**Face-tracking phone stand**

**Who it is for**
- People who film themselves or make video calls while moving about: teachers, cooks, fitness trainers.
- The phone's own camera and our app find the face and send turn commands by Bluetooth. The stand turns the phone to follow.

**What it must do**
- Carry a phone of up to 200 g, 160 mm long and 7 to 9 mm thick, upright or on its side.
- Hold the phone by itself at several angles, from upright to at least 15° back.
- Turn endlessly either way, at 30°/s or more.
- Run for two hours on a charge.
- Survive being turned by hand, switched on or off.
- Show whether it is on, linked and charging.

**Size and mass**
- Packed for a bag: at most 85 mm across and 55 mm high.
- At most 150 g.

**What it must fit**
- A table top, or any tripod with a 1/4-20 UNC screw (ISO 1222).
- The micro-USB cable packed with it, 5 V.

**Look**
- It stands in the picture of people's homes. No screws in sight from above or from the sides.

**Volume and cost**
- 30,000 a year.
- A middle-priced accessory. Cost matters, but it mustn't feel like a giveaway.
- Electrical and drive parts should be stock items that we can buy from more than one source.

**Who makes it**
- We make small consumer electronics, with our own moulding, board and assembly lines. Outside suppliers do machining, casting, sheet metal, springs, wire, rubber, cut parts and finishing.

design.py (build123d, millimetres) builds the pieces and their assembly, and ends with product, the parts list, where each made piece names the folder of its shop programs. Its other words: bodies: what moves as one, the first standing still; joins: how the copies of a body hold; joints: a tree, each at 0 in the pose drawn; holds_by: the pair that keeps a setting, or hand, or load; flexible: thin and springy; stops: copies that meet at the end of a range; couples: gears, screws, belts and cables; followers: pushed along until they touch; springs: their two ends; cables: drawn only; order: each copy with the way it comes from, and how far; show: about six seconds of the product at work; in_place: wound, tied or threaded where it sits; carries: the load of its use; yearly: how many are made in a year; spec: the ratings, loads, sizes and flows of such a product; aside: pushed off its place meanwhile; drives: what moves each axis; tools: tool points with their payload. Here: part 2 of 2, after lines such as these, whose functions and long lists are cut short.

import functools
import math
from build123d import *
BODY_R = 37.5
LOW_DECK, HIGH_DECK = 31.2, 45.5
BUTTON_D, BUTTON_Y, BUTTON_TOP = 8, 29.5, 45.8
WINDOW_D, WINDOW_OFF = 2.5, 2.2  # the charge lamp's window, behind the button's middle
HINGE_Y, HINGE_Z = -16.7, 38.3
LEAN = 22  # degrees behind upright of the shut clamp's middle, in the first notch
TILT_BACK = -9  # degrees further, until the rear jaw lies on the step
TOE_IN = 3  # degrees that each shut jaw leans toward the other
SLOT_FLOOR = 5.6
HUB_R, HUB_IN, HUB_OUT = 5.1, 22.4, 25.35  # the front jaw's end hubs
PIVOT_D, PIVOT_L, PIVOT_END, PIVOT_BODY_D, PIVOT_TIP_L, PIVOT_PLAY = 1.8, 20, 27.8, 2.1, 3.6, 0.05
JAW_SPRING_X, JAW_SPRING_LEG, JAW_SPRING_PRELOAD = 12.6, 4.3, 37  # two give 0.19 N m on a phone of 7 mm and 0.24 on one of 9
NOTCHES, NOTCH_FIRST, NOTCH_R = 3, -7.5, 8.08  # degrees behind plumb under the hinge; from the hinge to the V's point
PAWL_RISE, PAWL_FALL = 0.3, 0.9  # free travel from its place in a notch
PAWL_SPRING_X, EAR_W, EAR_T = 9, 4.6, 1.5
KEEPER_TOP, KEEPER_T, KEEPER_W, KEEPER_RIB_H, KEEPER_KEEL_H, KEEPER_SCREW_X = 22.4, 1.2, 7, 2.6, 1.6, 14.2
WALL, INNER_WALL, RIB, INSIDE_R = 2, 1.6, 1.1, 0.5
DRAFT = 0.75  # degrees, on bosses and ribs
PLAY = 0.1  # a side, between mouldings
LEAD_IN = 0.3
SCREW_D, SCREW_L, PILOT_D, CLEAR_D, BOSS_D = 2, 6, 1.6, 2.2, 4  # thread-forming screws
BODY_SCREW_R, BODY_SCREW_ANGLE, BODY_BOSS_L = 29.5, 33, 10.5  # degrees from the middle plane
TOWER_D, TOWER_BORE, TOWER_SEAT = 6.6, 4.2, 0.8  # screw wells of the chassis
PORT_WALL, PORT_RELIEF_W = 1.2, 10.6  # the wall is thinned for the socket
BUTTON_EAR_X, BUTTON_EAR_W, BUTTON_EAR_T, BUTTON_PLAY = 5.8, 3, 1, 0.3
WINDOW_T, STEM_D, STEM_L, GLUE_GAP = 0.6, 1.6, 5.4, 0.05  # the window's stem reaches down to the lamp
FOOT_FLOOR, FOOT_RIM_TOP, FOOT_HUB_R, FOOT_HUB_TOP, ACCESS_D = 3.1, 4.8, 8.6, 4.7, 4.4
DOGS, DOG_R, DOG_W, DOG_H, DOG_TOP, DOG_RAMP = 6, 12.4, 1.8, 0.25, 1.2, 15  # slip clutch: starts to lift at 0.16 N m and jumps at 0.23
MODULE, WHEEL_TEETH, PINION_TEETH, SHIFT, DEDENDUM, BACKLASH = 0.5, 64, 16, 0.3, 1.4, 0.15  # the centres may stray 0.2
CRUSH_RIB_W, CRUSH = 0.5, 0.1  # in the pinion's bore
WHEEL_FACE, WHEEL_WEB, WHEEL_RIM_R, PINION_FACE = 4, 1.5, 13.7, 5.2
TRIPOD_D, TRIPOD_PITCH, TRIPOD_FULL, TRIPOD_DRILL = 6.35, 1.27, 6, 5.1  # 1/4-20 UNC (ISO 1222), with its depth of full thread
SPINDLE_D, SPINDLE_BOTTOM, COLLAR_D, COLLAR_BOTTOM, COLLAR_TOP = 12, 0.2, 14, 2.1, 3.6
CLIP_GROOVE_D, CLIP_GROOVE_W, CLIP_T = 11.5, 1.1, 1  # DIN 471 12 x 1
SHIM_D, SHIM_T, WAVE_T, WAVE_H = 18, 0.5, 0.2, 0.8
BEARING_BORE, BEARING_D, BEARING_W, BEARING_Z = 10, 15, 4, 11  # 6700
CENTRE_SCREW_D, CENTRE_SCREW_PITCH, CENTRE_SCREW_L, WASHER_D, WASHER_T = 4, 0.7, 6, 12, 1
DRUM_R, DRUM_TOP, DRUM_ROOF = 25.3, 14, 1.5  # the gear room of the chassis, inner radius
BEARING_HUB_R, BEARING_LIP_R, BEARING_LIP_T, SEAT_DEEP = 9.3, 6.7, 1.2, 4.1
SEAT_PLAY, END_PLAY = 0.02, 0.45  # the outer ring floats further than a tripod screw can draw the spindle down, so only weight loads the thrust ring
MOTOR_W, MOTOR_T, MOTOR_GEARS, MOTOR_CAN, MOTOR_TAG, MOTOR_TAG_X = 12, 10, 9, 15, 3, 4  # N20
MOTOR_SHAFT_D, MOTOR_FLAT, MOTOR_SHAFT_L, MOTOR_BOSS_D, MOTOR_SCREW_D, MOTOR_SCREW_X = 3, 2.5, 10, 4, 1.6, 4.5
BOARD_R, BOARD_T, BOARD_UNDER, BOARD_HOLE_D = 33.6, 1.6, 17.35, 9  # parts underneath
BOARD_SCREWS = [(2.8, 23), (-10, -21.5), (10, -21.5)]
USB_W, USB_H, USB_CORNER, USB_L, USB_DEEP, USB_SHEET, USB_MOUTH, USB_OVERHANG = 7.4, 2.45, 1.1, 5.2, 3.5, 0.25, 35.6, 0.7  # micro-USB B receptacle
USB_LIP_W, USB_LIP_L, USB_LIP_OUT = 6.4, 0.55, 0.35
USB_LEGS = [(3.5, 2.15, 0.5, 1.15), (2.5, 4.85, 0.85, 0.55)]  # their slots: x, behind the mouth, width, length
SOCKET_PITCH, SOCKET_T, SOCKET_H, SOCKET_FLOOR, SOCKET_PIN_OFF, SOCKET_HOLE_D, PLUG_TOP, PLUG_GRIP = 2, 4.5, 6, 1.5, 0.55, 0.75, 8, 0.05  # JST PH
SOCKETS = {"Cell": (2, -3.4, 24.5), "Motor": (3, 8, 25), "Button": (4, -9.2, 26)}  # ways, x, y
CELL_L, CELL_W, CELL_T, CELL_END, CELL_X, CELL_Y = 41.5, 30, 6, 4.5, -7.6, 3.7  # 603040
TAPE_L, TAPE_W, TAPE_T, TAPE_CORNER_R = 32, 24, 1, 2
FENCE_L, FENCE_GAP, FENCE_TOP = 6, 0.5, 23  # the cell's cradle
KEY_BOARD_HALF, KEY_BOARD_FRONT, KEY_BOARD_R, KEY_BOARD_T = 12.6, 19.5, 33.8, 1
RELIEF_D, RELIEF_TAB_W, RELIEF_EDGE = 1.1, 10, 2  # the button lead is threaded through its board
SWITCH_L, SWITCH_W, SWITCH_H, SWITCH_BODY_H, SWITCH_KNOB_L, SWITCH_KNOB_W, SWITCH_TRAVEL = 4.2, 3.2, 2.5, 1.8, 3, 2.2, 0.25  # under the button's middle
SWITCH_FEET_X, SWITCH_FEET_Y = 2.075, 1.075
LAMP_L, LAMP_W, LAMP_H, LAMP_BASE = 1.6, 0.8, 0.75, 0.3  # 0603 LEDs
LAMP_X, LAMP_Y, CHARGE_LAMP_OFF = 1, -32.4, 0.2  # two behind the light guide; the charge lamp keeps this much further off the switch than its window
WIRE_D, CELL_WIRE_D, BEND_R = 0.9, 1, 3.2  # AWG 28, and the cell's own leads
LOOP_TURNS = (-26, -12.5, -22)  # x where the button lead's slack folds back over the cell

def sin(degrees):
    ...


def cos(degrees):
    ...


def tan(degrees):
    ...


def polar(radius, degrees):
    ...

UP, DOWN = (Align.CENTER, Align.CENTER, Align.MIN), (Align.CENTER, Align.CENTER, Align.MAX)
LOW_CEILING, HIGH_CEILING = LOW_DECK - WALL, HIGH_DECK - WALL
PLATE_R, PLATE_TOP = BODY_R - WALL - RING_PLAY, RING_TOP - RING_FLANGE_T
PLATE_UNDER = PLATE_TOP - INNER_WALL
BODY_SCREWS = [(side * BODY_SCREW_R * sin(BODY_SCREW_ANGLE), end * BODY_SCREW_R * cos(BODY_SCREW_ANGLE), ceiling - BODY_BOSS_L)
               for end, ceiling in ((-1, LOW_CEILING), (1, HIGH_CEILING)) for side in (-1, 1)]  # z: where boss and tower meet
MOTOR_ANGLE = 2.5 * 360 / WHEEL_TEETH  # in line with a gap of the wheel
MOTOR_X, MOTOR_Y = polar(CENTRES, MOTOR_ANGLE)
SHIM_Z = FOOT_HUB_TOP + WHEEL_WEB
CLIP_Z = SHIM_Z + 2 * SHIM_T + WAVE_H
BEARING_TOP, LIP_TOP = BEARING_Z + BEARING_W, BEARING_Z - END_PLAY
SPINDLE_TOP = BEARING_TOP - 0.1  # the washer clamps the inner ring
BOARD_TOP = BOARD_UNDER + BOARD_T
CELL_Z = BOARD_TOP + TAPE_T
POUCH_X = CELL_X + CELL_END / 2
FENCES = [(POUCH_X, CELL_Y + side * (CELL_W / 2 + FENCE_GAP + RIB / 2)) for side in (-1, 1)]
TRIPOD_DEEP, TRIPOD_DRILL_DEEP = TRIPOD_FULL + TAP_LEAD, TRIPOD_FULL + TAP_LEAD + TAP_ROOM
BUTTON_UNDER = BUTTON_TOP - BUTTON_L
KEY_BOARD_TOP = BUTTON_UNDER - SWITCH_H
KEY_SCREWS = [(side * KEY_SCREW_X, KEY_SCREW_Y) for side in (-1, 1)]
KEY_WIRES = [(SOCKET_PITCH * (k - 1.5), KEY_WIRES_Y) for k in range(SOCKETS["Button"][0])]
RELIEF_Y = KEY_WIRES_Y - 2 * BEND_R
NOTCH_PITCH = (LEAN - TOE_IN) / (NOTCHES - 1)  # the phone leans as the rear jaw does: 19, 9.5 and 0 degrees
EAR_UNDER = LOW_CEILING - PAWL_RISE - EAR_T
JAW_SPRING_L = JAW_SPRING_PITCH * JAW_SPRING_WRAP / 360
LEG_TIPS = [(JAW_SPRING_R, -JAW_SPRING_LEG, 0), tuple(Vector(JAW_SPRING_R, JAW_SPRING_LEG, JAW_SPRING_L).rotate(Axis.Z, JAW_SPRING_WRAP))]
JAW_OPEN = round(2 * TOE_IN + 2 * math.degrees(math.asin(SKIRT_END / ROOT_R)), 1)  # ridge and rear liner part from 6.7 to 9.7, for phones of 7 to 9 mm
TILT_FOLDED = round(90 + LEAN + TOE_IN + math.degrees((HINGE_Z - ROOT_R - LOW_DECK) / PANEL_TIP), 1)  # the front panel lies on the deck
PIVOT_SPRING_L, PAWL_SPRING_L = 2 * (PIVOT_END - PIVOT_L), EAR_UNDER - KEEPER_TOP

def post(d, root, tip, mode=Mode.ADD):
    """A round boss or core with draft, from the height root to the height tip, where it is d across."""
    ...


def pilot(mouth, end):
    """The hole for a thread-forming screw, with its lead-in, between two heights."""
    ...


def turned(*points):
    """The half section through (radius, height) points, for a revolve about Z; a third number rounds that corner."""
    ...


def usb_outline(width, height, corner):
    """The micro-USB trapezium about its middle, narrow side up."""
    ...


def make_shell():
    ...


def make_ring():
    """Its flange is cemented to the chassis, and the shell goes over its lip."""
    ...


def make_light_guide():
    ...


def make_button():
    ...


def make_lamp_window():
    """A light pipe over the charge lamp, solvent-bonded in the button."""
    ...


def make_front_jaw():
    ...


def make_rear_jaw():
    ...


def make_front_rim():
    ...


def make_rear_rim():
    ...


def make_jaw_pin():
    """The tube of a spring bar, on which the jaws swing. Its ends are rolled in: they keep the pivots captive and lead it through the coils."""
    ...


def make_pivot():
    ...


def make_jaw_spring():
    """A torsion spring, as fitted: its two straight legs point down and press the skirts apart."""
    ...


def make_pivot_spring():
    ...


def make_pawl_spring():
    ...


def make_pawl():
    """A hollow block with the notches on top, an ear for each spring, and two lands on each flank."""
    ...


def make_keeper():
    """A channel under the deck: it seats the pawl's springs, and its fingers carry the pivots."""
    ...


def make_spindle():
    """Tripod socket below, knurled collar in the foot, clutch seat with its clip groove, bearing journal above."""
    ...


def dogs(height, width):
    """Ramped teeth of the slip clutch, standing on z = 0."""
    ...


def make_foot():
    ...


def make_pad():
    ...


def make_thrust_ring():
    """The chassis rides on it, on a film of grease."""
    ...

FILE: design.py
def gear_outline(teeth, shift):
    """Involute teeth of 20 degrees with round roots, the first on +x."""
    pitch_r = MODULE * teeth / 2
    base_r, tip_r, root_r = pitch_r * cos(20), pitch_r + MODULE * (1 + shift), pitch_r - MODULE * (DEDENDUM - shift)
    involute = lambda r: math.degrees(math.sqrt(max((r / base_r) ** 2 - 1, 0)) - math.acos(min(base_r / r, 1)))
    thick = MODULE * (math.pi / 2 + 2 * shift * tan(20)) - BACKLASH / 2
    half = lambda r: math.degrees(thick / 2 / pitch_r) + involute(pitch_r) - involute(r)
    start_r, step = max(base_r, root_r + 0.2 * MODULE), 360 / teeth
    flank = [start_r, (start_r + tip_r) / 2, tip_r]
    with BuildSketch() as outline:
        with BuildLine():
            for middle in (k * step for k in range(teeth)):
                for way in (-1, 1):
                    ThreePointArc(*[polar(r, middle + way * half(r)) for r in flank])
                Line(polar(tip_r, middle - half(tip_r)), polar(tip_r, middle + half(tip_r)))
                ThreePointArc(polar(start_r, middle + half(start_r)), polar(root_r, middle + step / 2), polar(start_r, middle + step - half(start_r)))
        make_face()
    return outline.sketch


@functools.cache
def make_wheel():
    """Stands still on the foot's dogs, and jumps them if the body is forced round."""
    with BuildPart() as wheel:
        extrude(gear_outline(WHEEL_TEETH, -SHIFT), amount=WHEEL_FACE)
        post(2 * WHEEL_RIM_R, WHEEL_FACE, WHEEL_WEB, Mode.SUBTRACT)
        fillet(wheel.edges().filter_by_position(Axis.Z, WHEEL_WEB - PLAY, WHEEL_WEB + PLAY).filter_by(GeomType.CIRCLE), INSIDE_R)
        Hole(SPINDLE_D / 2 + PLAY)
        Cone(SPINDLE_D / 2 + PLAY + LEAD_IN, SPINDLE_D / 2 + PLAY, LEAD_IN, align=UP, mode=Mode.SUBTRACT)
        add(dogs(DOG_H + PLAY, DOG_W + 0.5), mode=Mode.SUBTRACT)
    return wheel.part


def pinion_bore():
    """A D, flat toward +y, that grips the shaft on three crush ribs."""
    r = MOTOR_SHAFT_D / 2
    with BuildSketch() as section:
        Circle(r + PLAY)
        with Locations((0, MOTOR_FLAT - r)):
            Rectangle(2 * MOTOR_SHAFT_D, MOTOR_SHAFT_D, align=(Align.CENTER, Align.MIN), mode=Mode.SUBTRACT)
        with PolarLocations(r - CRUSH, 3, 180, 270):
            Rectangle(r, CRUSH_RIB_W, align=(Align.MIN, Align.CENTER), mode=Mode.SUBTRACT)
    return section.sketch


@functools.cache
def make_pinion():
    """Pressed on, flush with the shaft's end; if it ever crept, the foot's rib would keep it on and in mesh."""
    with BuildPart() as pinion:
        extrude(gear_outline(PINION_TEETH, SHIFT), amount=PINION_FACE)
        extrude(pinion_bore(), amount=PINION_FACE, mode=Mode.SUBTRACT)
        Cone(MOTOR_SHAFT_D / 2 + LEAD_IN, MOTOR_FLAT - MOTOR_SHAFT_D / 2 - 0.2, 1, align=UP, mode=Mode.SUBTRACT)
    return pinion.part


@functools.cache
def make_chassis():
    """A plate that rides on the thrust ring, with a raised room for the gears; it carries bearing, motor, board and cell."""
    roof_under, lip_under, outside_r = DRUM_TOP - DRUM_ROOF, LIP_TOP - BEARING_LIP_T, 2 * INSIDE_R
    seat_r, lean = (BEARING_D + SEAT_PLAY) / 2, (DRUM_TOP - PLATE_TOP) * tan(DRAFT)
    with BuildPart() as chassis:
        revolve(turned((BEARING_LIP_R, lip_under), (BEARING_HUB_R - lean, lip_under), (BEARING_HUB_R, roof_under, INSIDE_R), (DRUM_R - lean, roof_under, INSIDE_R),
                       (DRUM_R, PLATE_UNDER), (PLATE_R, PLATE_UNDER), (PLATE_R, PLATE_TOP - LEAD_IN), (PLATE_R - LEAD_IN, PLATE_TOP),
                       (DRUM_R + INNER_WALL, PLATE_TOP, INSIDE_R), (DRUM_R + INNER_WALL - lean, DRUM_TOP, outside_r), (BEARING_HUB_R, DRUM_TOP, INSIDE_R),
                       (BEARING_HUB_R - lean, BEARING_TOP), (seat_r + LEAD_IN, BEARING_TOP), (seat_r, LIP_TOP + SEAT_DEEP), (seat_r, LIP_TOP), (BEARING_LIP_R, LIP_TOP)), Axis.Z)
        with BuildSketch(Plane.XY.offset(roof_under)):  # ribs under the roof, either side of the motor
            with PolarLocations(BEARING_HUB_R - 0.5, 6, MOTOR_ANGLE + 30):
                Rectangle(DRUM_R - BEARING_HUB_R + 1, RIB, align=(Align.MIN, Align.CENTER))
        extrude(amount=-DRUM_ROOF, taper=DRAFT)
        for x, y, z in BODY_SCREWS:  # wells for the body screws; the shell's bosses sit in their tops
            with Locations((x, y)):
                post(TOWER_D, PLATE_TOP, z + TOWER_SEAT)
                post(TOWER_BORE, PLATE_UNDER, z - INNER_WALL, Mode.SUBTRACT)
                with Locations((0, 0, z)):
                    Cone(BOSS_D / 2 + PLAY, BOSS_D / 2 + LEAD_IN, TOWER_SEAT, align=UP, mode=Mode.SUBTRACT)
                    Cylinder(CLEAR_D / 2, INNER_WALL, align=DOWN, mode=Mode.SUBTRACT)
        with Locations(*BOARD_SCREWS):
            post(BOSS_D, DRUM_TOP, BOARD_UNDER)
            pilot(BOARD_UNDER, roof_under)
        with BuildSketch(Plane.XY.offset(DRUM_TOP)):
            with Locations(*FENCES):
                RectangleRounded(FENCE_L, RIB + 0.2, 0.4)
        extrude(amount=FENCE_TOP - DRUM_TOP, taper=DRAFT)
        with Locations((MOTOR_X, MOTOR_Y, DRUM_TOP)):
            Cylinder(MOTOR_BOSS_D / 2 + PLAY, DRUM_ROOF, align=DOWN, mode=Mode.SUBTRACT)
            with GridLocations(0, 2 * MOTOR_SCREW_X, 1, 2):
                Cylinder(MOTOR_SCREW_D / 2 + PLAY, DRUM_ROOF, align=DOWN, mode=Mode.SUBTRACT)
    return chassis.part


# ---------------------------------------------------------------- boards
def main_board_outline():
    """A disc with a tab for the USB socket, and room for the towers, the motor, the fences and the centre screw."""
    with BuildSketch() as outline:
        Circle(BOARD_R)
        Rectangle(PORT_RELIEF_W - 1, USB_MOUTH - USB_OVERHANG, align=(Align.CENTER, Align.MIN))
        for x, y, _ in BODY_SCREWS:
            with PolarLocations(BODY_SCREW_R + 5, 1, math.degrees(math.atan2(y, x))):
                SlotCenterToCenter(10, TOWER_D + 1.4, mode=Mode.SUBTRACT)
        fillet(outline.vertices(), 0.6)
        Circle(BOARD_HOLE_D / 2, mode=Mode.SUBTRACT)
        with Locations((MOTOR_X, MOTOR_Y)):
            RectangleRounded(MOTOR_T + 1.2, MOTOR_W + 1.2, 1, mode=Mode.SUBTRACT)
        with Locations(*FENCES):
            SlotOverall(FENCE_L + 1.6, RIB + 0.7, mode=Mode.SUBTRACT)
    return outline.sketch


def socket_pins(name):
    """Where a socket's pins stand on the main board, pin 1 first."""
    ways, x, y = SOCKETS[name]
    return [(x, y + SOCKET_PITCH * (k - (ways - 1) / 2)) for k in range(ways)]


def make_main_board():
    with BuildPart() as board:
        extrude(main_board_outline(), amount=BOARD_T)
        with Locations(*BOARD_SCREWS):
            Hole(CLEAR_D / 2)
        with Locations(*[pin for name in SOCKETS for pin in socket_pins(name)]):
            Hole(SOCKET_HOLE_D / 2)
        with BuildSketch():
            for x, back, across, along in USB_LEGS:
                with Locations((-x, USB_MOUTH - back), (x, USB_MOUTH - back)):
                    SlotOverall(max(across, along), min(across, along), rotation=90 * (along > across))
        extrude(amount=BOARD_T, mode=Mode.SUBTRACT)
    return board.part


def key_board_outline():
    with BuildSketch() as outline:
        Circle(KEY_BOARD_R)
        with Locations((0, KEY_BOARD_FRONT)):
            Rectangle(2 * KEY_BOARD_HALF, KEY_BOARD_R, align=(Align.CENTER, Align.MIN), mode=Mode.INTERSECT)
            Rectangle(RELIEF_TAB_W, KEY_BOARD_FRONT - RELIEF_Y + RELIEF_EDGE, align=(Align.CENTER, Align.MAX))
        fillet(outline.vertices(), 1)
    return outline.sketch


def make_button_board():
    with BuildPart() as board:
        extrude(key_board_outline(), amount=KEY_BOARD_T)
        with Locations(*KEY_SCREWS):
            Hole(CLEAR_D / 2)
        with Locations(*KEY_WIRES):
            Hole(SOCKET_HOLE_D / 2)
        with Locations(*[(x, RELIEF_Y) for x, _ in KEY_WIRES]):
            Hole(RELIEF_D / 2)
    return board.part


def make_cell_tape():
    with BuildPart() as tape:
        with BuildSketch():
            RectangleRounded(TAPE_L, TAPE_W, TAPE_CORNER_R)
        extrude(amount=TAPE_T)
    return tape.part


# ---------------------------------------------------------------- bought parts, all hidden but the USB socket
def cross_screw(d, length, head_d, head_h, point):
    """A pan head screw with a cross recess."""
    with BuildPart() as screw:
        Cylinder(head_d / 2, head_h, align=UP)
        fillet(screw.faces().sort_by(Axis.Z)[-1].edges(), head_h / 2)
        revolve(turned((0, 0), (0, -length), (max(d / 2 - point / 2, 0.2), -length), (d / 2, point - length), (d / 2, 0)), Axis.Z)
        with Locations((0, 0, head_h)), PolarLocations(0, 2, 0, 180):
            Box(head_d / 2, d / 4, 0.6 * head_h, align=DOWN, mode=Mode.SUBTRACT)
    return screw.part


def make_screw():
    return cross_screw(SCREW_D, SCREW_L, 3.8, 1.66, 1.6)


def make_motor_screw():
    return cross_screw(MOTOR_SCREW_D, 3, 3.2, 1.3, 0.2)  # ISO 7045


def make_centre_screw():
    with BuildPart() as screw:  # ISO 7380
        with BuildSketch(Plane.XZ):
            with BuildLine():
                Polyline((1.55, 2.2), (0, 2.2), (0, -CENTRE_SCREW_L), (1.55, -CENTRE_SCREW_L), (CENTRE_SCREW_D / 2, 0.5 - CENTRE_SCREW_L), (CENTRE_SCREW_D / 2, 0), (3.8, 0), (3.8, 0.35))
                RadiusArc((3.8, 0.35), (1.55, 2.2), -4.5)
            make_face()
        revolve(axis=Axis.Z)
        with BuildSketch(Plane.XY.offset(2.2)):
            RegularPolygon(1.25, 6, major_radius=False)
        extrude(amount=-1.3, mode=Mode.SUBTRACT)
    return screw.part


def flat_ring(outside, bore, height):
    with BuildPart() as ring:
        Cylinder(outside / 2, height, align=UP)
        Hole(bore / 2)
    return ring.part


def make_washer():
    return flat_ring(WASHER_D, CENTRE_SCREW_D + 0.3, WASHER_T)  # ISO 7093


def make_shim():
    return flat_ring(SHIM_D, SPINDLE_D + 0.1, SHIM_T)  # DIN 988


def make_wave_washer():
    wave = (WAVE_H - WAVE_T) / 2
    edge = lambda d: Edge.make_spline([(*polar(d / 2, a), wave + wave * cos(3 * a)) for a in range(0, 360, 10)], periodic=True)
    with BuildPart() as washer:  # presses with 25 N
        extrude(Face.make_surface_from_curves(edge(SPINDLE_D + 0.2), edge(SHIM_D)), amount=WAVE_T, dir=(0, 0, 1))
    return washer.part


def make_circlip():
    inner, lug, back, gap, lug_w, hole = CLIP_GROOVE_D / 2, 3.3, 1.8, 3.3, 3.4, 1.7  # DIN 471
    across = (gap + lug_w) / 2
    with BuildPart() as clip:
        with BuildSketch() as flat:
            with Locations((0, 0.2 * back)):
                Circle(inner + 0.8 * back)
            with Locations((-across, -0.6 * inner), (across, -0.6 * inner)):
                Rectangle(lug_w, inner + lug, align=(Align.CENTER, Align.MAX))
            Circle(inner + lug, mode=Mode.INTERSECT)
            Circle(inner, mode=Mode.SUBTRACT)
            Rectangle(gap, inner + 2 * lug, align=(Align.CENTER, Align.MAX), mode=Mode.SUBTRACT)
            fillet(flat.vertices(), 0.15 * back)
            with Locations((0, -math.sqrt((inner + lug - hole) ** 2 - across ** 2))), GridLocations(2 * across, 0, 2, 1):
                Circle(hole / 2, mode=Mode.SUBTRACT)
        extrude(amount=CLIP_T)
    return clip.part


def make_bearing_inner_ring():
    return flat_ring(BEARING_BORE + 1.8, BEARING_BORE, BEARING_W)


def make_bearing_outer_ring():
    with BuildPart() as ring:  # with its balls and shields
        add(flat_ring(BEARING_D, 2 * BEARING_LIP_R, BEARING_W))
        with Locations((0, 0, 0.3)):
            add(flat_ring(2 * BEARING_LIP_R, BEARING_BORE + 1.86, BEARING_W - 0.6))
    return ring.part


def make_gear_motor():
    """The gearbox's front on z = 0, the shaft toward +z."""
    end = -MOTOR_GEARS - MOTOR_CAN
    with BuildPart() as motor:
        Box(MOTOR_W, MOTOR_T, 1.5, align=DOWN)
        with Locations((0, 0, 1 - MOTOR_GEARS)):
            Box(MOTOR_W, MOTOR_T, 1, align=DOWN)
        with Locations((MOTOR_W / 2 - 1.1, 1.1 - MOTOR_T / 2, -0.5), (1.1 - MOTOR_W / 2, MOTOR_T / 2 - 1.1, -0.5)):
            Cylinder(1, MOTOR_GEARS - 1, align=DOWN)  # posts between the plates
        with Locations((-1.8, -1.8, 0.8 - MOTOR_GEARS)):
            Cylinder(2.9, 3.2, align=UP)  # a middle gear
        Cylinder(MOTOR_BOSS_D / 2, 0.8, align=UP)
        Cylinder(MOTOR_SHAFT_D / 2 + 0.03, 4, mode=Mode.SUBTRACT)
        with GridLocations(2 * MOTOR_SCREW_X, 0, 2, 1):
            Cylinder(MOTOR_SCREW_D / 2, 4, mode=Mode.SUBTRACT)
        with BuildSketch(Plane.XY.offset(-MOTOR_GEARS)):
            Circle(MOTOR_W / 2)
            Rectangle(MOTOR_W + 1, MOTOR_T, mode=Mode.INTERSECT)
        extrude(amount=-MOTOR_CAN)
        with Locations((0, 0, end)):
            Cylinder(2.5, 1, align=DOWN)  # rear bearing
            with GridLocations(2 * MOTOR_TAG_X, 0, 2, 1):
                Box(0.4, 1.8, MOTOR_TAG, align=DOWN)  # terminals
    return motor.part


def make_motor_shaft():
    with BuildPart() as shaft:
        with BuildSketch(Plane.XY.offset(-4.5)):
            Circle(3.3)
            with PolarLocations(3.5, 22):
                Rectangle(0.9, 0.5)  # teeth of the last gear
        extrude(amount=2.8)
        with Locations((0, 0, -3)):
            Cylinder(MOTOR_SHAFT_D / 2, MOTOR_SHAFT_L + 3, align=UP)
        with Locations((0, MOTOR_FLAT - MOTOR_SHAFT_D / 2, 1)):
            Box(MOTOR_SHAFT_D, MOTOR_SHAFT_D, MOTOR_SHAFT_L, align=(Align.CENTER, Align.MIN, Align.MIN), mode=Mode.SUBTRACT)
    return shaft.part


def make_cell():
    with BuildPart() as cell:
        with Locations((-CELL_END / 2, 0, CELL_T / 2)):
            Box(CELL_L - CELL_END, CELL_W, CELL_T)
        fillet(cell.edges().filter_by(Axis.X), 0.3 * CELL_T)
        fillet(cell.faces().sort_by(Axis.X)[0].edges(), 0.12 * CELL_T)
        with Locations((-CELL_END / 2, 0, CELL_T / 2)), GridLocations(0, CELL_W, 1, 2):
            Box(CELL_L - 6, 0.3, 0.15, mode=Mode.SUBTRACT)  # edge of the folded seam
    return cell.part


def make_cell_protection():
    with BuildPart() as board:  # under tape at the cell's end
        with Locations(((CELL_L - CELL_END) / 2, 0, CELL_T / 2)):
            Box(CELL_END, CELL_W - 1.5, 3.6)
        fillet(board.faces().sort_by(Axis.X)[-1].edges(), 0.5)
    return board.part


def usb_section(inset):
    """The socket's section at its mouth, which lies at y = 0 under z = 0."""
    return Pos(0, 0, -USB_H / 2) * Rot(90, 0, 0) * usb_outline(USB_W - 2 * inset, USB_H - 2 * inset, USB_CORNER - 0.6 * inset)


def make_usb_socket():
    """The steel shell of a micro-USB B socket."""
    with BuildPart() as socket:
        extrude(usb_section(0), amount=USB_L)
        for x, back, across, along in USB_LEGS:
            with Locations((0, -back, -USB_H / 2 - USB_SHEET)), GridLocations(2 * x, 0, 2, 1):
                Box(across - 0.3, along - 0.3, USB_H, align=UP)  # legs
        extrude(usb_section(USB_SHEET), amount=USB_L + 1, mode=Mode.SUBTRACT)
        with Locations((0, 0, -USB_H)):
            Box(USB_LIP_W, 2 * USB_LIP_L, 4 * USB_SHEET, mode=Mode.SUBTRACT)
        with BuildSketch(Plane.YZ):  # the wide side's lip is bent out to lead the plug in
            with Locations((-USB_LIP_L, -USB_H)):
                Polygon((0, 0), (USB_LIP_L, -USB_LIP_OUT), (USB_LIP_L, USB_SHEET - USB_LIP_OUT), (0, USB_SHEET), align=None)
        extrude(amount=USB_LIP_W / 2 - PLAY, both=True)
    return socket.part


def make_usb_tongue():
    """The socket's insulator, with its five contacts."""
    with BuildPart() as tongue:
        extrude(Pos(0, -USB_DEEP, 0) * usb_section(USB_SHEET), amount=USB_L - USB_DEEP)
        with Locations((0, -0.8, USB_SHEET + 0.3 - USB_H)):
            Box(5, 3, 0.6, align=(Align.CENTER, Align.MAX, Align.MIN))
        with Locations((0, -USB_L, 0)), GridLocations(0.65, 0, 5, 1):
            Box(0.25, 0.5, 0.6, align=(Align.CENTER, Align.MAX, Align.MAX))  # solder tails
    return tongue.part


def socket_length(ways):
    return SOCKET_PITCH * (ways - 1) + 3.9


def socket(ways):
    """A JST PH header: pins along x, and a key slot in one wall."""
    with BuildPart() as header:
        with Locations((0, -SOCKET_PIN_OFF, 0)):
            Box(socket_length(ways), SOCKET_T, SOCKET_H, align=UP)
            with Locations((0, 0, SOCKET_FLOOR)):
                Box(socket_length(ways) - 1, SOCKET_T - 1, SOCKET_H, align=UP, mode=Mode.SUBTRACT)
                Box(SOCKET_PITCH * (ways - 1) - 0.8, SOCKET_T, SOCKET_H, align=(Align.CENTER, Align.MIN, Align.MIN), mode=Mode.SUBTRACT)
        with Locations((0, 0, -3.4)), GridLocations(SOCKET_PITCH, 0, ways, 1):
            Box(0.5, 0.5, 8.2, align=UP)
    return header.part

def plug(ways):
    """A JST PH housing with its key and finger grip."""
    with BuildPart() as housing:
        with Locations((0, -SOCKET_PIN_OFF, SOCKET_FLOOR)):
            Box(socket_length(ways) - 1 + PLUG_GRIP, SOCKET_T - 1 + PLUG_GRIP, PLUG_TOP - SOCKET_FLOOR, align=UP)
            chamfer(housing.faces().sort_by(Axis.Z)[0].edges(), LEAD_IN)
            Box(SOCKET_PITCH * (ways - 1) - 1, SOCKET_T / 2, PLUG_TOP - SOCKET_FLOOR, align=(Align.CENTER, Align.MIN, Align.MIN))
        with Locations((0, -SOCKET_PIN_OFF, PLUG_TOP)):
            Box(socket_length(ways), SOCKET_T, 1, align=DOWN)
        with GridLocations(SOCKET_PITCH, 0, ways, 1):
            Box(0.5, 0.5, SOCKET_H - 1, align=UP, mode=Mode.SUBTRACT)
    return housing.part


def make_cell_socket():
    return socket(SOCKETS["Cell"][0])


def make_motor_socket():
    return socket(SOCKETS["Motor"][0])


def make_button_socket():
    return socket(SOCKETS["Button"][0])


def make_cell_plug():
    return plug(SOCKETS["Cell"][0])


def make_motor_plug():
    return plug(SOCKETS["Motor"][0])


def make_button_plug():
    return plug(SOCKETS["Button"][0])


def make_switch():
    with BuildPart() as body:
        Box(SWITCH_L, SWITCH_W, SWITCH_BODY_H, align=UP)
        with BuildSketch(Plane.XY.offset(SWITCH_BODY_H)):
            SlotOverall(SWITCH_KNOB_L + PLAY, SWITCH_KNOB_W + PLAY)
        extrude(amount=-0.6 - SWITCH_TRAVEL, mode=Mode.SUBTRACT)
        with GridLocations(2 * SWITCH_FEET_X, 2 * SWITCH_FEET_Y, 2, 2):
            Box(0.5, 0.55, 0.6, align=UP)  # J-bent leads
    return body.part


def make_switch_plunger():
    with BuildPart() as plunger:  # the dome under it returns the button
        with BuildSketch(Plane.XY.offset(SWITCH_H)):
            SlotOverall(SWITCH_KNOB_L, SWITCH_KNOB_W)
        extrude(amount=SWITCH_BODY_H - 0.6 - SWITCH_H)
        chamfer(plunger.faces().sort_by(Axis.Z)[-1].edges(), 0.1)
    return plunger.part


def lamp():
    """An LED that shines toward +z; the side-view ones are soldered by a flank."""
    with BuildPart() as chip:
        Box(LAMP_L, LAMP_W, LAMP_BASE, align=UP)
        Box(LAMP_L - 0.5, LAMP_W, LAMP_H, align=UP)
    return chip.part


def make_red_lamp():
    return lamp()


def make_blue_lamp():
    return lamp()


def make_charge_lamp():
    return lamp()


# ---------------------------------------------------------------- places
def clamp_place(lean):
    return Location((0, HINGE_Y, HINGE_Z), (-lean, 0, 0))


def along_hinge(x, way=1):
    """At x on the hinge line, with z along it."""
    return Location((x, HINGE_Y, HINGE_Z), (0, 90 * way, 0))


def from_below(x, y, z):
    return Location((x, y, z), (180, 0, 0))


def socket_place(name):
    return Location((*SOCKETS[name][1:], BOARD_TOP), (0, 0, 90))


FRONT_JAW_AT = clamp_place(LEAN + TOE_IN)
REAR_JAW_AT = clamp_place(LEAN - TOE_IN) * Rot(0, 0, 180)
JAW_SPRINGS_AT = [clamp_place(LEAN + TOE_IN - 90) * Location((x + JAW_SPRING_L / 2, 0, 0), (0, -90, 0)) for x in (-JAW_SPRING_X, JAW_SPRING_X)]
MOTOR_AT = from_below(MOTOR_X, MOTOR_Y, DRUM_TOP) * Rot(0, 0, 90)
SHAFT_AT = from_below(MOTOR_X, MOTOR_Y, DRUM_TOP) * Rot(0, 0, -MOTOR_ANGLE)
USB_AT = Location((0, USB_MOUTH, BOARD_UNDER))
SWITCH_AT = Location((0, BUTTON_Y, KEY_BOARD_TOP))
RED_LAMP_AT, BLUE_LAMP_AT = [Location((x, LAMP_Y, BOARD_TOP + LAMP_W / 2), (90, 0, 0)) for x in (-LAMP_X, LAMP_X)]
CHARGE_LAMP_AT = Location((0, BUTTON_Y + WINDOW_OFF + CHARGE_LAMP_OFF, KEY_BOARD_TOP))
CELL_AT = Location((CELL_X, CELL_Y, CELL_Z), (0, 0, 180))

if __name__ == "__main__":
    screw, shim, pivot, jaw_spring, pawl_spring, motor_screw = make_screw(), make_shim(), make_pivot(), make_jaw_spring(), make_pawl_spring(), make_motor_screw()
    assembly = Compound(children=[
        Location() * make_foot(),  # Foot-1
        Location() * make_spindle(),  # Spindle-1
        Location() * make_pad(),  # Pad-1
        Location((0, 0, FOOT_FLOOR)) * make_thrust_ring(),  # Thrust ring-1
        Location((0, 0, FOOT_HUB_TOP)) * make_wheel(),  # Wheel-1
        *[Location((0, 0, z)) * shim for z in (SHIM_Z, CLIP_Z - SHIM_T)],  # Shim
        Location((0, 0, SHIM_Z + SHIM_T)) * make_wave_washer(),  # Wave washer-1
        Location((0, 0, CLIP_Z)) * make_circlip(),  # Circlip-1
        Location((0, 0, BEARING_Z)) * make_bearing_inner_ring(),  # Bearing inner ring-1
        Location((0, 0, BEARING_Z)) * make_bearing_outer_ring(),  # Bearing outer ring-1
        Location((0, 0, BEARING_TOP)) * make_washer(),  # Washer-1
        Location((0, 0, BEARING_TOP + WASHER_T)) * make_centre_screw(),  # Centre screw-1
        Location() * make_chassis(),  # Chassis-1
        MOTOR_AT * make_gear_motor(),  # Gear motor-1
        SHAFT_AT * make_motor_shaft(),  # Motor shaft-1
        SHAFT_AT * Location((0, 0, MOTOR_SHAFT_L - PINION_FACE)) * make_pinion(),  # Pinion-1
        *[from_below(MOTOR_X, MOTOR_Y + side * MOTOR_SCREW_X, DRUM_TOP - DRUM_ROOF) * motor_screw for side in (-1, 1)],  # Motor screw
        Location() * make_ring(),  # Ring-1
        Location((0, 0, BOARD_UNDER)) * make_main_board(),  # Main board-1
        USB_AT * make_usb_socket(),  # USB socket-1
        USB_AT * make_usb_tongue(),  # USB tongue-1
        socket_place("Cell") * make_cell_socket(),  # Cell socket-1
        socket_place("Motor") * make_motor_socket(),  # Motor socket-1
        socket_place("Button") * make_button_socket(),  # Button socket-1
        socket_place("Cell") * make_cell_plug(),  # Cell plug-1
        socket_place("Motor") * make_motor_plug(),  # Motor plug-1
        socket_place("Button") * make_button_plug(),  # Button plug-1
        RED_LAMP_AT * make_red_lamp(),  # Red lamp-1
        BLUE_LAMP_AT * make_blue_lamp(),  # Blue lamp-1
        Location((POUCH_X, CELL_Y, BOARD_TOP)) * make_cell_tape(),  # Cell tape-1
        CELL_AT * make_cell(),  # Cell-1
        CELL_AT * make_cell_protection(),  # Cell protection-1
        Location() * make_shell(),  # Shell-1
        Location() * make_light_guide(),  # Light guide-1
        Location((0, BUTTON_Y, BUTTON_UNDER)) * make_button(),  # Button-1
        Location((0, BUTTON_Y + WINDOW_OFF, BUTTON_TOP - WINDOW_T)) * make_lamp_window(),  # Lamp window-1
        Location((0, 0, KEY_BOARD_TOP - KEY_BOARD_T)) * make_button_board(),  # Button board-1
        SWITCH_AT * make_switch(),  # Switch-1
        SWITCH_AT * make_switch_plunger(),  # Switch plunger-1
        CHARGE_LAMP_AT * make_charge_lamp(),  # Charge lamp-1
        FRONT_JAW_AT * make_front_jaw(),  # Front jaw-1
        FRONT_JAW_AT * make_front_rim(),  # Front rim-1
        REAR_JAW_AT * make_rear_jaw(),  # Rear jaw-1
        REAR_JAW_AT * make_rear_rim(),  # Rear rim-1
        along_hinge(0) * make_jaw_pin(),  # Jaw pin-1
        *[place * jaw_spring for place in JAW_SPRINGS_AT],  # Jaw spring
        *[along_hinge(way * PIVOT_SPRING_L / 2, way) * pivot for way in (-1, 1)],  # Pivot
        along_hinge(-PIVOT_SPRING_L / 2) * make_pivot_spring(),  # Pivot spring-1
        Location((0, HINGE_Y, 0)) * make_pawl(),  # Pawl-1
        *[Location((side * PAWL_SPRING_X, HINGE_Y, KEEPER_TOP)) * pawl_spring for side in (-1, 1)],  # Pawl spring
        Location((0, HINGE_Y, 0)) * make_keeper(),  # Keeper-1
        *[Location((x, y, BOARD_TOP)) * screw for x, y in BOARD_SCREWS],  # Board screw
        *[from_below(side * KEEPER_SCREW_X, HINGE_Y, KEEPER_TOP - KEEPER_T) * screw for side in (-1, 1)],  # Keeper screw
        *[from_below(x, y, KEY_BOARD_TOP - KEY_BOARD_T) * screw for x, y in KEY_SCREWS],  # Button board screw
        *[from_below(x, y, z - INNER_WALL) * screw for x, y, z in BODY_SCREWS],  # Body screw
    ])


# ---------------------------------------------------------------- product
def copies(name, count):
    return [f"{name}-{k + 1}" for k in range(count)]


def put(names, way, travel=20):
    return {"put": [names] if isinstance(names, str) else names, "from": list(way), "travel": travel}


def made(name, material, finish, **more):
    return {name: {"folder": name.lower().replace(" ", "_"), "material": material, "finish": finish, **more}}


def wire(colour, *points, d=WIRE_D):
    """A lead inside the turning body, through (point, direction) pairs."""
    return {"d": d, "finish": f"{colour} pvc", "through": [["body", list(at), list(way)] for at, way in points]}


def into_plug(name, pin, tier):
    """The last bend of a lead: it comes from the front and drops into its plug; the tiers lie one above the other."""
    (x, y), top = socket_pins(name)[pin], BOARD_TOP + PLUG_TOP
    rise = BEND_R + tier * (WIRE_D + 0.2)
    return ((x, y - rise, top + rise), REAR), ((x, y, top), BELOW)


def cell_lead(colour, pin):
    """The 50 mm that the cell comes with, folded back over it."""
    x, y, z = CELL_X - CELL_L / 2, CELL_Y + 2.5 + 3 * pin, CELL_Z + CELL_T / 2
    over = BOARD_TOP + PLUG_TOP + BEND_R - 0.6
    return wire(colour, ((x, y, z), LEFT), ((x - (over - z) / 2, y, (z + over) / 2), ABOVE), ((x, y, over), RIGHT), ((-15, y, over), RIGHT), *into_plug("Cell", pin, pin), d=CELL_WIRE_D)


def motor_lead(colour, pin):
    z = DRUM_TOP + MOTOR_GEARS + MOTOR_CAN + MOTOR_TAG - 1
    y = MOTOR_Y + MOTOR_TAG_X * (1 - pin)
    return wire(colour, ((MOTOR_X - 0.9, y, z), LEFT), ((MOTOR_X - 6, y, z), LEFT), ((SOCKETS["Motor"][1], 14, z - 6 + pin), (0, 1, -1)), *into_plug("Motor", pin, pin))


def button_lead(colour, pin):
    """Soldered from above and threaded down through the board. 115 mm or more hang free, so that it is plugged in with the shell lying beside the base;
    the slack then lies in folds over the cell."""
    (x, y), z, back_x = KEY_WIRES[pin], KEY_BOARD_TOP - KEY_BOARD_T, SOCKETS["Button"][1]
    end = into_plug("Button", pin, pin + 0.9)
    level, first = end[0][0][2], RELIEF_Y - 6 * BEND_R
    folds = [((x - BEND_R, first, level), LEFT)]
    for k, turn_x in enumerate(LOOP_TURNS):
        out, back, row = *((LEFT, RIGHT), (RIGHT, LEFT))[k % 2], first + 2 * k * BEND_R
        folds += [((turn_x, row, level), out), ((turn_x + out[0] * BEND_R, row + BEND_R, level), REAR), ((turn_x, row + 2 * BEND_R, level), back)]
    return wire(colour, ((x, y, KEY_BOARD_TOP), ABOVE), ((x, y - BEND_R, KEY_BOARD_TOP + BEND_R), FRONT), ((x, RELIEF_Y, KEY_BOARD_TOP), BELOW), ((x, RELIEF_Y, z), BELOW),
                ((x, RELIEF_Y - BEND_R, z - BEND_R), FRONT), ((x, first + BEND_R, level), FRONT), *folds, ((back_x - BEND_R, RELIEF_Y, level), RIGHT), *end)


ABOVE, BELOW, LEFT, RIGHT, FRONT, REAR = (0, 0, 1), (0, 0, -1), (-1, 0, 0), (1, 0, 0), (0, -1, 0), (0, 1, 0)
HINGE = [0, HINGE_Y, HINGE_Z]
ROSE_GOLD, JAW_BLACK, RIM_BLACK = "#c4957c paint", "#3a373b plastic", "#1f1c1e rubber"
MOTOR = "micro metal gear motor N20, 3 V, 30 rpm"
CELL = "lithium polymer pouch cell 603040, 3.7 V, 700 mAh, leads"
SWITCH = "tactile switch C&K PTS810, 4.2 x 3.2 x 2.5, surface mount, 1.6 N"
USB = "micro-USB B socket Amphenol 10118194, 5 V 1.8 A"
BEARING = "ball bearing 6700ZZ, 10 x 15 x 4"
TAPPING = {"bought": f"TAPPING {SCREW_D}x{SCREW_L}"}

product = {
    "name": "Face-tracking phone stand",
    "yearly": 30000,
    "pieces": {
        **made("Shell", "ABS", "#f6f4f6 plastic"),
        **made("Ring", "ABS", ROSE_GOLD),
        **made("Button", "ABS", ROSE_GOLD),
        **made("Lamp window", "PC", "#45342f plastic"),
        **made("Light guide", "PC", "#a9a8b6 plastic"),
        **made("Front jaw", "PC-ABS", JAW_BLACK),
        **made("Rear jaw", "PC-ABS", JAW_BLACK),
        **made("Front rim", "TPE", RIM_BLACK),
        **made("Rear rim", "TPE", RIM_BLACK),
        **made("Jaw pin", "stainless steel 304", "stainless steel", set=True),
        **made("Pivot", "stainless steel 304", "stainless steel"),
        **made("Jaw spring", "stainless spring steel 301", "stainless steel"),
        **made("Pivot spring", "stainless steel 304", "stainless steel"),
        **made("Pawl spring", "spring steel", "steel"),
        **made("Pawl", "acetal (POM)", "#f6f4f6 plastic"),
        **made("Keeper", "PBT-GF30", "#e9e6dc plastic"),
        **made("Chassis", "ABS", "#8c8f94 plastic"),
        **made("Foot", "ABS", "#f6f4f6 plastic"),
        **made("Pad", "rubber EPDM", "#77777a rubber"),
        **made("Spindle", "brass C360", "brass", threads=[
            {"male": False, "d": TRIPOD_D, "pitch": TRIPOD_PITCH, "from": [0, 0, SPINDLE_BOTTOM], "to": [0, 0, SPINDLE_BOTTOM + TRIPOD_DEEP]},
            {"male": False, "d": CENTRE_SCREW_D, "pitch": CENTRE_SCREW_PITCH, "from": [0, 0, SPINDLE_TOP], "to": [0, 0, SPINDLE_BOTTOM + TRIPOD_DRILL_DEEP + 0.4]}]),
        **made("Thrust ring", "acetal (POM)", "#e9e6dc plastic"),
        **made("Wheel", "acetal (POM)", "#e9e6dc plastic"),
        **made("Pinion", "PA6", "#d9cfa8 plastic"),
        **made("Main board", "FR4", "green"),
        **made("Button board", "FR4", "green"),
        **made("Cell tape", "foam", "black foam"),
        "Gear motor": {"bought": MOTOR, "material": "steel", "finish": "zinc steel", "grams": 8.5, "threads": [
            {"male": False, "d": MOTOR_SCREW_D, "pitch": 0.35, "from": [side * MOTOR_SCREW_X, 0, 0], "to": [side * MOTOR_SCREW_X, 0, -1.5]} for side in (-1, 1)]},
        "Motor shaft": {"bought": MOTOR, "material": "steel", "finish": "steel", "grams": 1.5},
        "Bearing inner ring": {"bought": BEARING, "material": "steel", "finish": "steel", "grams": 0.6},
        "Bearing outer ring": {"bought": BEARING, "material": "steel", "finish": "steel", "grams": 1.3},
        "Wave washer": {"bought": "wave spring washer 12 x 18 x 0.2, for 12 mm shaft, 25 N", "material": "spring steel", "finish": "bright steel", "grams": 0.216, "flexible": True},
        "Shim": {"bought": "shim ring 12 x 18 x 0.5, steel, DIN 988", "material": "steel strip, cold rolled", "finish": "steel", "grams": 0.555},
        "Circlip": {"bought": "shaft circlip DIN 471 12 x 1, groove 11.5 x 1.1", "material": "spring steel", "finish": "blackened spring steel", "grams": 0.496},
        "Washer": {"bought": "large or penny washer ISO7093 M4, 12 x 1, zinc steel", "material": "mild steel", "finish": "zinc steel", "grams": 0.77},
        "Cell": {"bought": CELL, "material": "foil pouch, lithium polymer", "finish": "silver foil", "grams": 14.4},
        "Cell protection": {"bought": CELL, "material": "circuit board under polyimide tape", "finish": "yellow tape", "grams": 0.75},
        "Switch": {"bought": SWITCH, "material": "pa6", "finish": "black plastic", "grams": 0.05},
        "Switch plunger": {"bought": SWITCH, "material": "pom", "finish": "grey plastic", "grams": 0.01},
        "Red lamp": {"bought": "side-view LED 0603, red, surface mount", "material": "epoxy", "finish": "white plastic", "grams": 0.002},
        "Blue lamp": {"bought": "side-view LED 0603, blue, surface mount", "material": "epoxy", "finish": "white plastic", "grams": 0.002},
        "Charge lamp": {"bought": "LED 0603, red, surface mount", "material": "epoxy", "finish": "white plastic", "grams": 0.002},
        "USB socket": {"bought": USB, "material": "stainless steel", "finish": "nickel", "grams": 0.2},
        "USB tongue": {"bought": USB, "material": "pa6, gilt bronze contacts", "finish": "black plastic", "grams": 0.05},
        **{f"{name} socket": {"bought": f"connector header JST B{ways}B-PH-K, 2 A", "material": "pa6, tinned brass pins", "finish": "#efe9d8 plastic", "grams": 0.06 * ways} for name, (ways, _, _) in SOCKETS.items()},
        **{f"{name} plug": {"bought": f"connector plug JST PHR-{ways} with crimp contacts, 2 A", "material": "pa6, tinned bronze contacts", "finish": "white plastic", "grams": 0.06 * ways} for name, (ways, _, _) in SOCKETS.items()},
        # Centre and motor screws are bought with a nylon locking patch
        "Centre screw": {"bought": f"ISO7380 M{CENTRE_SCREW_D}x{CENTRE_SCREW_L}"},
        "Motor screw": {"bought": f"ISO7045 M{MOTOR_SCREW_D}x3"},
        "Board screw": TAPPING, "Keeper screw": TAPPING, "Button board screw": TAPPING, "Body screw": TAPPING,
    },
    # The wheel turns on the foot when its clutch jumps, and thrust ring, bearing outer ring, jaw pin and pivots are free in their seats; each is listed with the body that it lies in
    "bodies": {
        "foot": ["Foot-1", "Spindle-1", "Pad-1", "Thrust ring-1", "Wheel-1", *copies("Shim", 2), "Wave washer-1", "Circlip-1", "Bearing inner ring-1", "Washer-1", "Centre screw-1"],
        "body": ["Chassis-1", "Bearing outer ring-1", "Gear motor-1", *copies("Motor screw", 2), "Ring-1", "Shell-1", "Light guide-1", "Keeper-1", *copies("Pawl spring", 2),
                 "Main board-1", "USB socket-1", "USB tongue-1", *[f"{name} {part}-1" for name in SOCKETS for part in ("socket", "plug")], "Cell tape-1", "Cell-1", "Cell protection-1", "Button board-1", "Switch-1", "Red lamp-1", "Blue lamp-1", "Charge lamp-1",
                 *copies("Board screw", 3), *copies("Keeper screw", 2), *copies("Button board screw", 2), *copies("Body screw", 4)],
        "pinion": ["Motor shaft-1", "Pinion-1"],
        "clamp": ["Rear jaw-1", "Rear rim-1", "Jaw pin-1", *copies("Jaw spring", 2), *copies("Pivot", 2), "Pivot spring-1"],
        "front jaw": ["Front jaw-1", "Front rim-1"],
        "pawl": ["Pawl-1"],
        "button": ["Button-1", "Lamp window-1"],
        "plunger": ["Switch plunger-1"],
    },
    "joins": [
        ["Foot-1", "Spindle-1", "overmould"], ["Front rim-1", "Front jaw-1", "overmould"], ["Rear rim-1", "Rear jaw-1", "overmould"],
        ["Pad-1", "Foot-1", "glue"], ["Cell tape-1", "Main board-1", "glue"], ["Cell-1", "Cell tape-1", "glue"],  # by their adhesive backing
        ["Light guide-1", "Shell-1", "glue"], ["Lamp window-1", "Button-1", "glue"], ["Ring-1", "Chassis-1", "glue"],  # solvent cement
        ["Cell protection-1", "Cell-1", "glue"],  # the cell's maker welds its tabs to this board and tapes it on
        ["Pinion-1", "Motor shaft-1", "press"],
        ["Circlip-1", "Spindle-1", "snap"],
        ["USB socket-1", "Main board-1", "solder"], ["USB tongue-1", "Main board-1", "solder"], ["Switch-1", "Button board-1", "solder"],
        ["Red lamp-1", "Main board-1", "solder"], ["Blue lamp-1", "Main board-1", "solder"], ["Charge lamp-1", "Button board-1", "solder"],
        *[[f"{name} socket-1", "Main board-1", "solder"] for name in SOCKETS],
        *[[f"{name} plug-1", f"{name} socket-1", "press"] for name in SOCKETS],  # the contacts and two small bumps hold a plug, and it pulls out by hand
    ],
    "joints": [
        {"name": "pan", "type": "hinge", "on": "foot", "moves": "body", "at": [0, 0, BEARING_Z + BEARING_W / 2], "axis": ABOVE},
        {"name": "motor", "type": "hinge", "on": "body", "moves": "pinion", "at": [MOTOR_X, MOTOR_Y, DRUM_TOP], "axis": ABOVE},
        # The pawl is a detent, which a hand overrides either way. Past the upright notch the clamp folds against the drag of its rubber ends on the cheeks' ribs.
        {"name": "tilt", "type": "hinge", "on": "body", "moves": "clamp", "at": HINGE, "axis": RIGHT, "range": [TILT_BACK, TILT_FOLDED], "holds_by": ["Pawl-1", "Rear jaw-1"]},
        {"name": "jaw", "type": "hinge", "on": "clamp", "moves": "front jaw", "at": HINGE, "axis": RIGHT, "range": [0, JAW_OPEN]},
        {"name": "pawl", "type": "slide", "on": "body", "moves": "pawl", "at": [0, HINGE_Y, LOW_CEILING], "axis": ABOVE, "range": [-PAWL_FALL, PAWL_RISE]},
        {"name": "button", "type": "slide", "on": "body", "moves": "button", "at": [0, BUTTON_Y, HIGH_DECK], "axis": BELOW, "range": [-BUTTON_PLAY, SWITCH_TRAVEL]},
        {"name": "switch", "type": "slide", "on": "body", "moves": "plunger", "at": [0, BUTTON_Y, BUTTON_UNDER], "axis": BELOW, "range": [0, SWITCH_TRAVEL]},
    ],
    "stops": [
        {"joint": "tilt", "at": TILT_BACK, "between": ["Rear jaw-1", "Shell-1"]}, {"joint": "tilt", "at": TILT_FOLDED, "between": ["Front jaw-1", "Shell-1"]},
        {"joint": "jaw", "at": 0, "between": ["Rear jaw-1", "Front jaw-1"]}, {"joint": "jaw", "at": JAW_OPEN, "between": ["Rear jaw-1", "Front jaw-1"]},
    ],
    "couples": [{"follows": "motor", "drive": "pan", "ratio": WHEEL_TEETH / PINION_TEETH, "between": ["Pinion-1", "Wheel-1"]}],
    "followers": [{"joint": "pawl", "between": ["Pawl-1", "Rear jaw-1"], "toward": 1}, {"joint": "switch", "between": ["Switch plunger-1", "Button-1"], "toward": -1}],
    "springs": [
        *[{"copy": f"Pawl spring-{k + 1}", "from": ["body", [side * PAWL_SPRING_X, HINGE_Y, KEEPER_TOP]], "to": ["pawl", [side * PAWL_SPRING_X, HINGE_Y, EAR_UNDER]]} for k, side in enumerate((-1, 1))],
        *[{"copy": f"Jaw spring-{k + 1}", "from": ["front jaw", list((place * Pos(LEG_TIPS[0])).position)], "to": ["clamp", list((place * Pos(LEG_TIPS[1])).position)]} for k, place in enumerate(JAW_SPRINGS_AT)],
    ],
    # The gear motor gives 0.2 N m steadily through 4 : 1 at 85 %. Rated is what the slackest clutch holds, and peak where it jumps. Turning a phone takes 0.02.
    "drives": [{"joint": "pan", "by": ["Gear motor-1", "Motor shaft-1"], "rated": 0.12, "peak": 0.23, "speed": 44, "brake": False}],
    "tools": [{"on": "Rear jaw-1", "at": list((clamp_place(LEAN - TOE_IN) * Pos(0, 0, SLOT_FLOOR + 36)).position), "payload_kg": 0.2}],  # the middle of a phone on its long edge
    # Rails: VBUS, 5 V and 0.3 A from the USB socket, feeds only the charger (TP4056, 0.25 A, thermistor under the cell) and the charge lamp.
    #   VBAT, 3.7 V and 0.7 A from the cell, through its own protection board, its lead and a 0.75 A polyfuse, feeds the two regulators and the blue status lamp.
    #   +3V0, 0.25 A (MCP1700), feeds the Bluetooth module and the red status lamp.
    #   +3V0_MOTOR, 1 A (TLV75730), feeds the motor's bridge; the module switches it on.
    # Motor: bridge of four MOSFETs (4 A); 0.2 A when the clutch jumps, 0.6 A at starting; motor lead, pins 1 and 3 of its plug.
    # Button and charge lamp: four-wire lead to the module and the charger. The module reads the button, and at a press drops the motor's rail and sleeps.
    # No brake and no encoder: the gearbox holds, and the phone's camera closes the loop. No lead crosses a joint.
    "cables": [cell_lead("red", 0), cell_lead("black", 1), motor_lead("red", 0), motor_lead("blue", 2),
               *[button_lead(colour, pin) for pin, colour in enumerate(("red", "yellow", "white", "black"))]],
    "order": [
        {"put": ["Spindle-1"]}, put("Foot-1", BELOW),
        put("Pad-1", BELOW), put("Thrust ring-1", ABOVE), put("Wheel-1", ABOVE), put("Shim-1", ABOVE), put("Wave washer-1", ABOVE), put("Shim-2", ABOVE), put("Circlip-1", ABOVE),
        {"group": "drive", "steps": [
            {"put": ["Chassis-1"]}, put(["Bearing outer ring-1", "Bearing inner ring-1"], ABOVE, 30), put(["Gear motor-1", "Motor shaft-1"], ABOVE, 35),
            put(copies("Motor screw", 2), BELOW), put("Pinion-1", BELOW)]},
        put("@drive", ABOVE), put("Washer-1", ABOVE, 30), put("Centre screw-1", ABOVE, 35), put("Ring-1", ABOVE, 40),
        {"group": "electronics", "steps": [{"put": ["Main board-1"]}, put(["USB socket-1", "USB tongue-1"], BELOW), put([*[f"{name} socket-1" for name in SOCKETS], "Red lamp-1", "Blue lamp-1"], ABOVE)]},
        put("@electronics", ABOVE, 35), put(copies("Board screw", 3), ABOVE, 35), put("Cell tape-1", ABOVE, 30), put(["Cell-1", "Cell protection-1"], ABOVE, 30),
        put(["Cell plug-1", "Motor plug-1"], ABOVE, 30),
        {"group": "front", "steps": [{"put": ["Front jaw-1"]}, {"put": ["Front rim-1"], "in_place": "poured"}]},
        {"group": "rear", "steps": [{"put": ["Rear jaw-1"]}, {"put": ["Rear rim-1"], "in_place": "poured"}]},
        {"group": "cap", "steps": [{"put": ["Button-1"]}, put("Lamp window-1", ABOVE)]},
        {"group": "key", "steps": [{"put": ["Button board-1"]}, put(["Switch-1", "Switch plunger-1", "Charge lamp-1"], ABOVE)]},
        {"group": "bar", "steps": [{"put": ["Jaw pin-1"]}, put("Pivot spring-1", RIGHT, 40), put("Pivot-1", LEFT), put("Pivot-2", RIGHT)]},  # then the tube's ends are rolled in
        {"group": "top", "steps": [
            # The springs' legs are greased. The rear jaw winds them up as it is pressed on, and the cradles hold the coils in line for the bar.
            {"put": ["@front"]}, put(copies("Jaw spring", 2), (0, cos(LEAN + TOE_IN), -sin(LEAN + TOE_IN))), put("@rear", (0, cos(LEAN - TOE_IN), -sin(LEAN - TOE_IN)), 30),
            put("@bar", RIGHT, 60),
            # One gripper carries the clamp and pinches the captive pivots flush by their upper halves, until their lower halves stand between the cheeks; pushed home, they snap into the slots.
            {**put("Shell-1", BELOW), "aside": {"Pivot-1": [PIVOT_END - HUB_OUT, 0, 0], "Pivot-2": [HUB_OUT - PIVOT_END, 0, 0]}},
            put("Pawl-1", BELOW, 30), put(copies("Pawl spring", 2), BELOW, 30), put("Keeper-1", BELOW, 35), put(copies("Keeper screw", 2), BELOW, 25),
            {"put": ["Light guide-1"], "path": [[0, 5, 0], [0, 0, -20]]},
            put("@cap", BELOW, 45), put("@key", BELOW, 40), put(copies("Button board screw", 2), BELOW, 40)]},
        put("Button plug-1", ABOVE, 30),  # on its long lead, with the shell lying beside the base
        put("@top", ABOVE, 40), put(copies("Body screw", 4), BELOW, 45),
    ],
    "show": [
        {"move": {"button": SWITCH_TRAVEL}, "seconds": 0.2}, {"move": {"button": 0}, "light": True, "seconds": 0.2},
        {"move": {"tilt": (NOTCHES - 1) * NOTCH_PITCH}, "seconds": 0.4}, {"move": {"jaw": JAW_OPEN - 1}, "seconds": 0.4}, {"move": {"jaw": 0}, "seconds": 0.3},
        {"move": {"pan": -25}, "seconds": 0.9}, {"move": {"pan": 85}, "seconds": 2.5, "steady": True},
        {"move": {"tilt": TILT_FOLDED}, "seconds": 0.8}, {"move": {"tilt": 0}, "seconds": 0.8},
    ],
    "carries": [{"on": ["Front rim-1"], "newtons": 2}],
    "spec": {
        "size": [2 * BODY_R, 2 * BODY_R, None], "grams": 132, "volts": 3.7, "watts": 0.8, "run_hours": 2,
        "mates": [["Spindle-1", "1/4-20"]],
        "loads": [{"joint": "tilt", "newton_metres": 0.08}],
    },
}
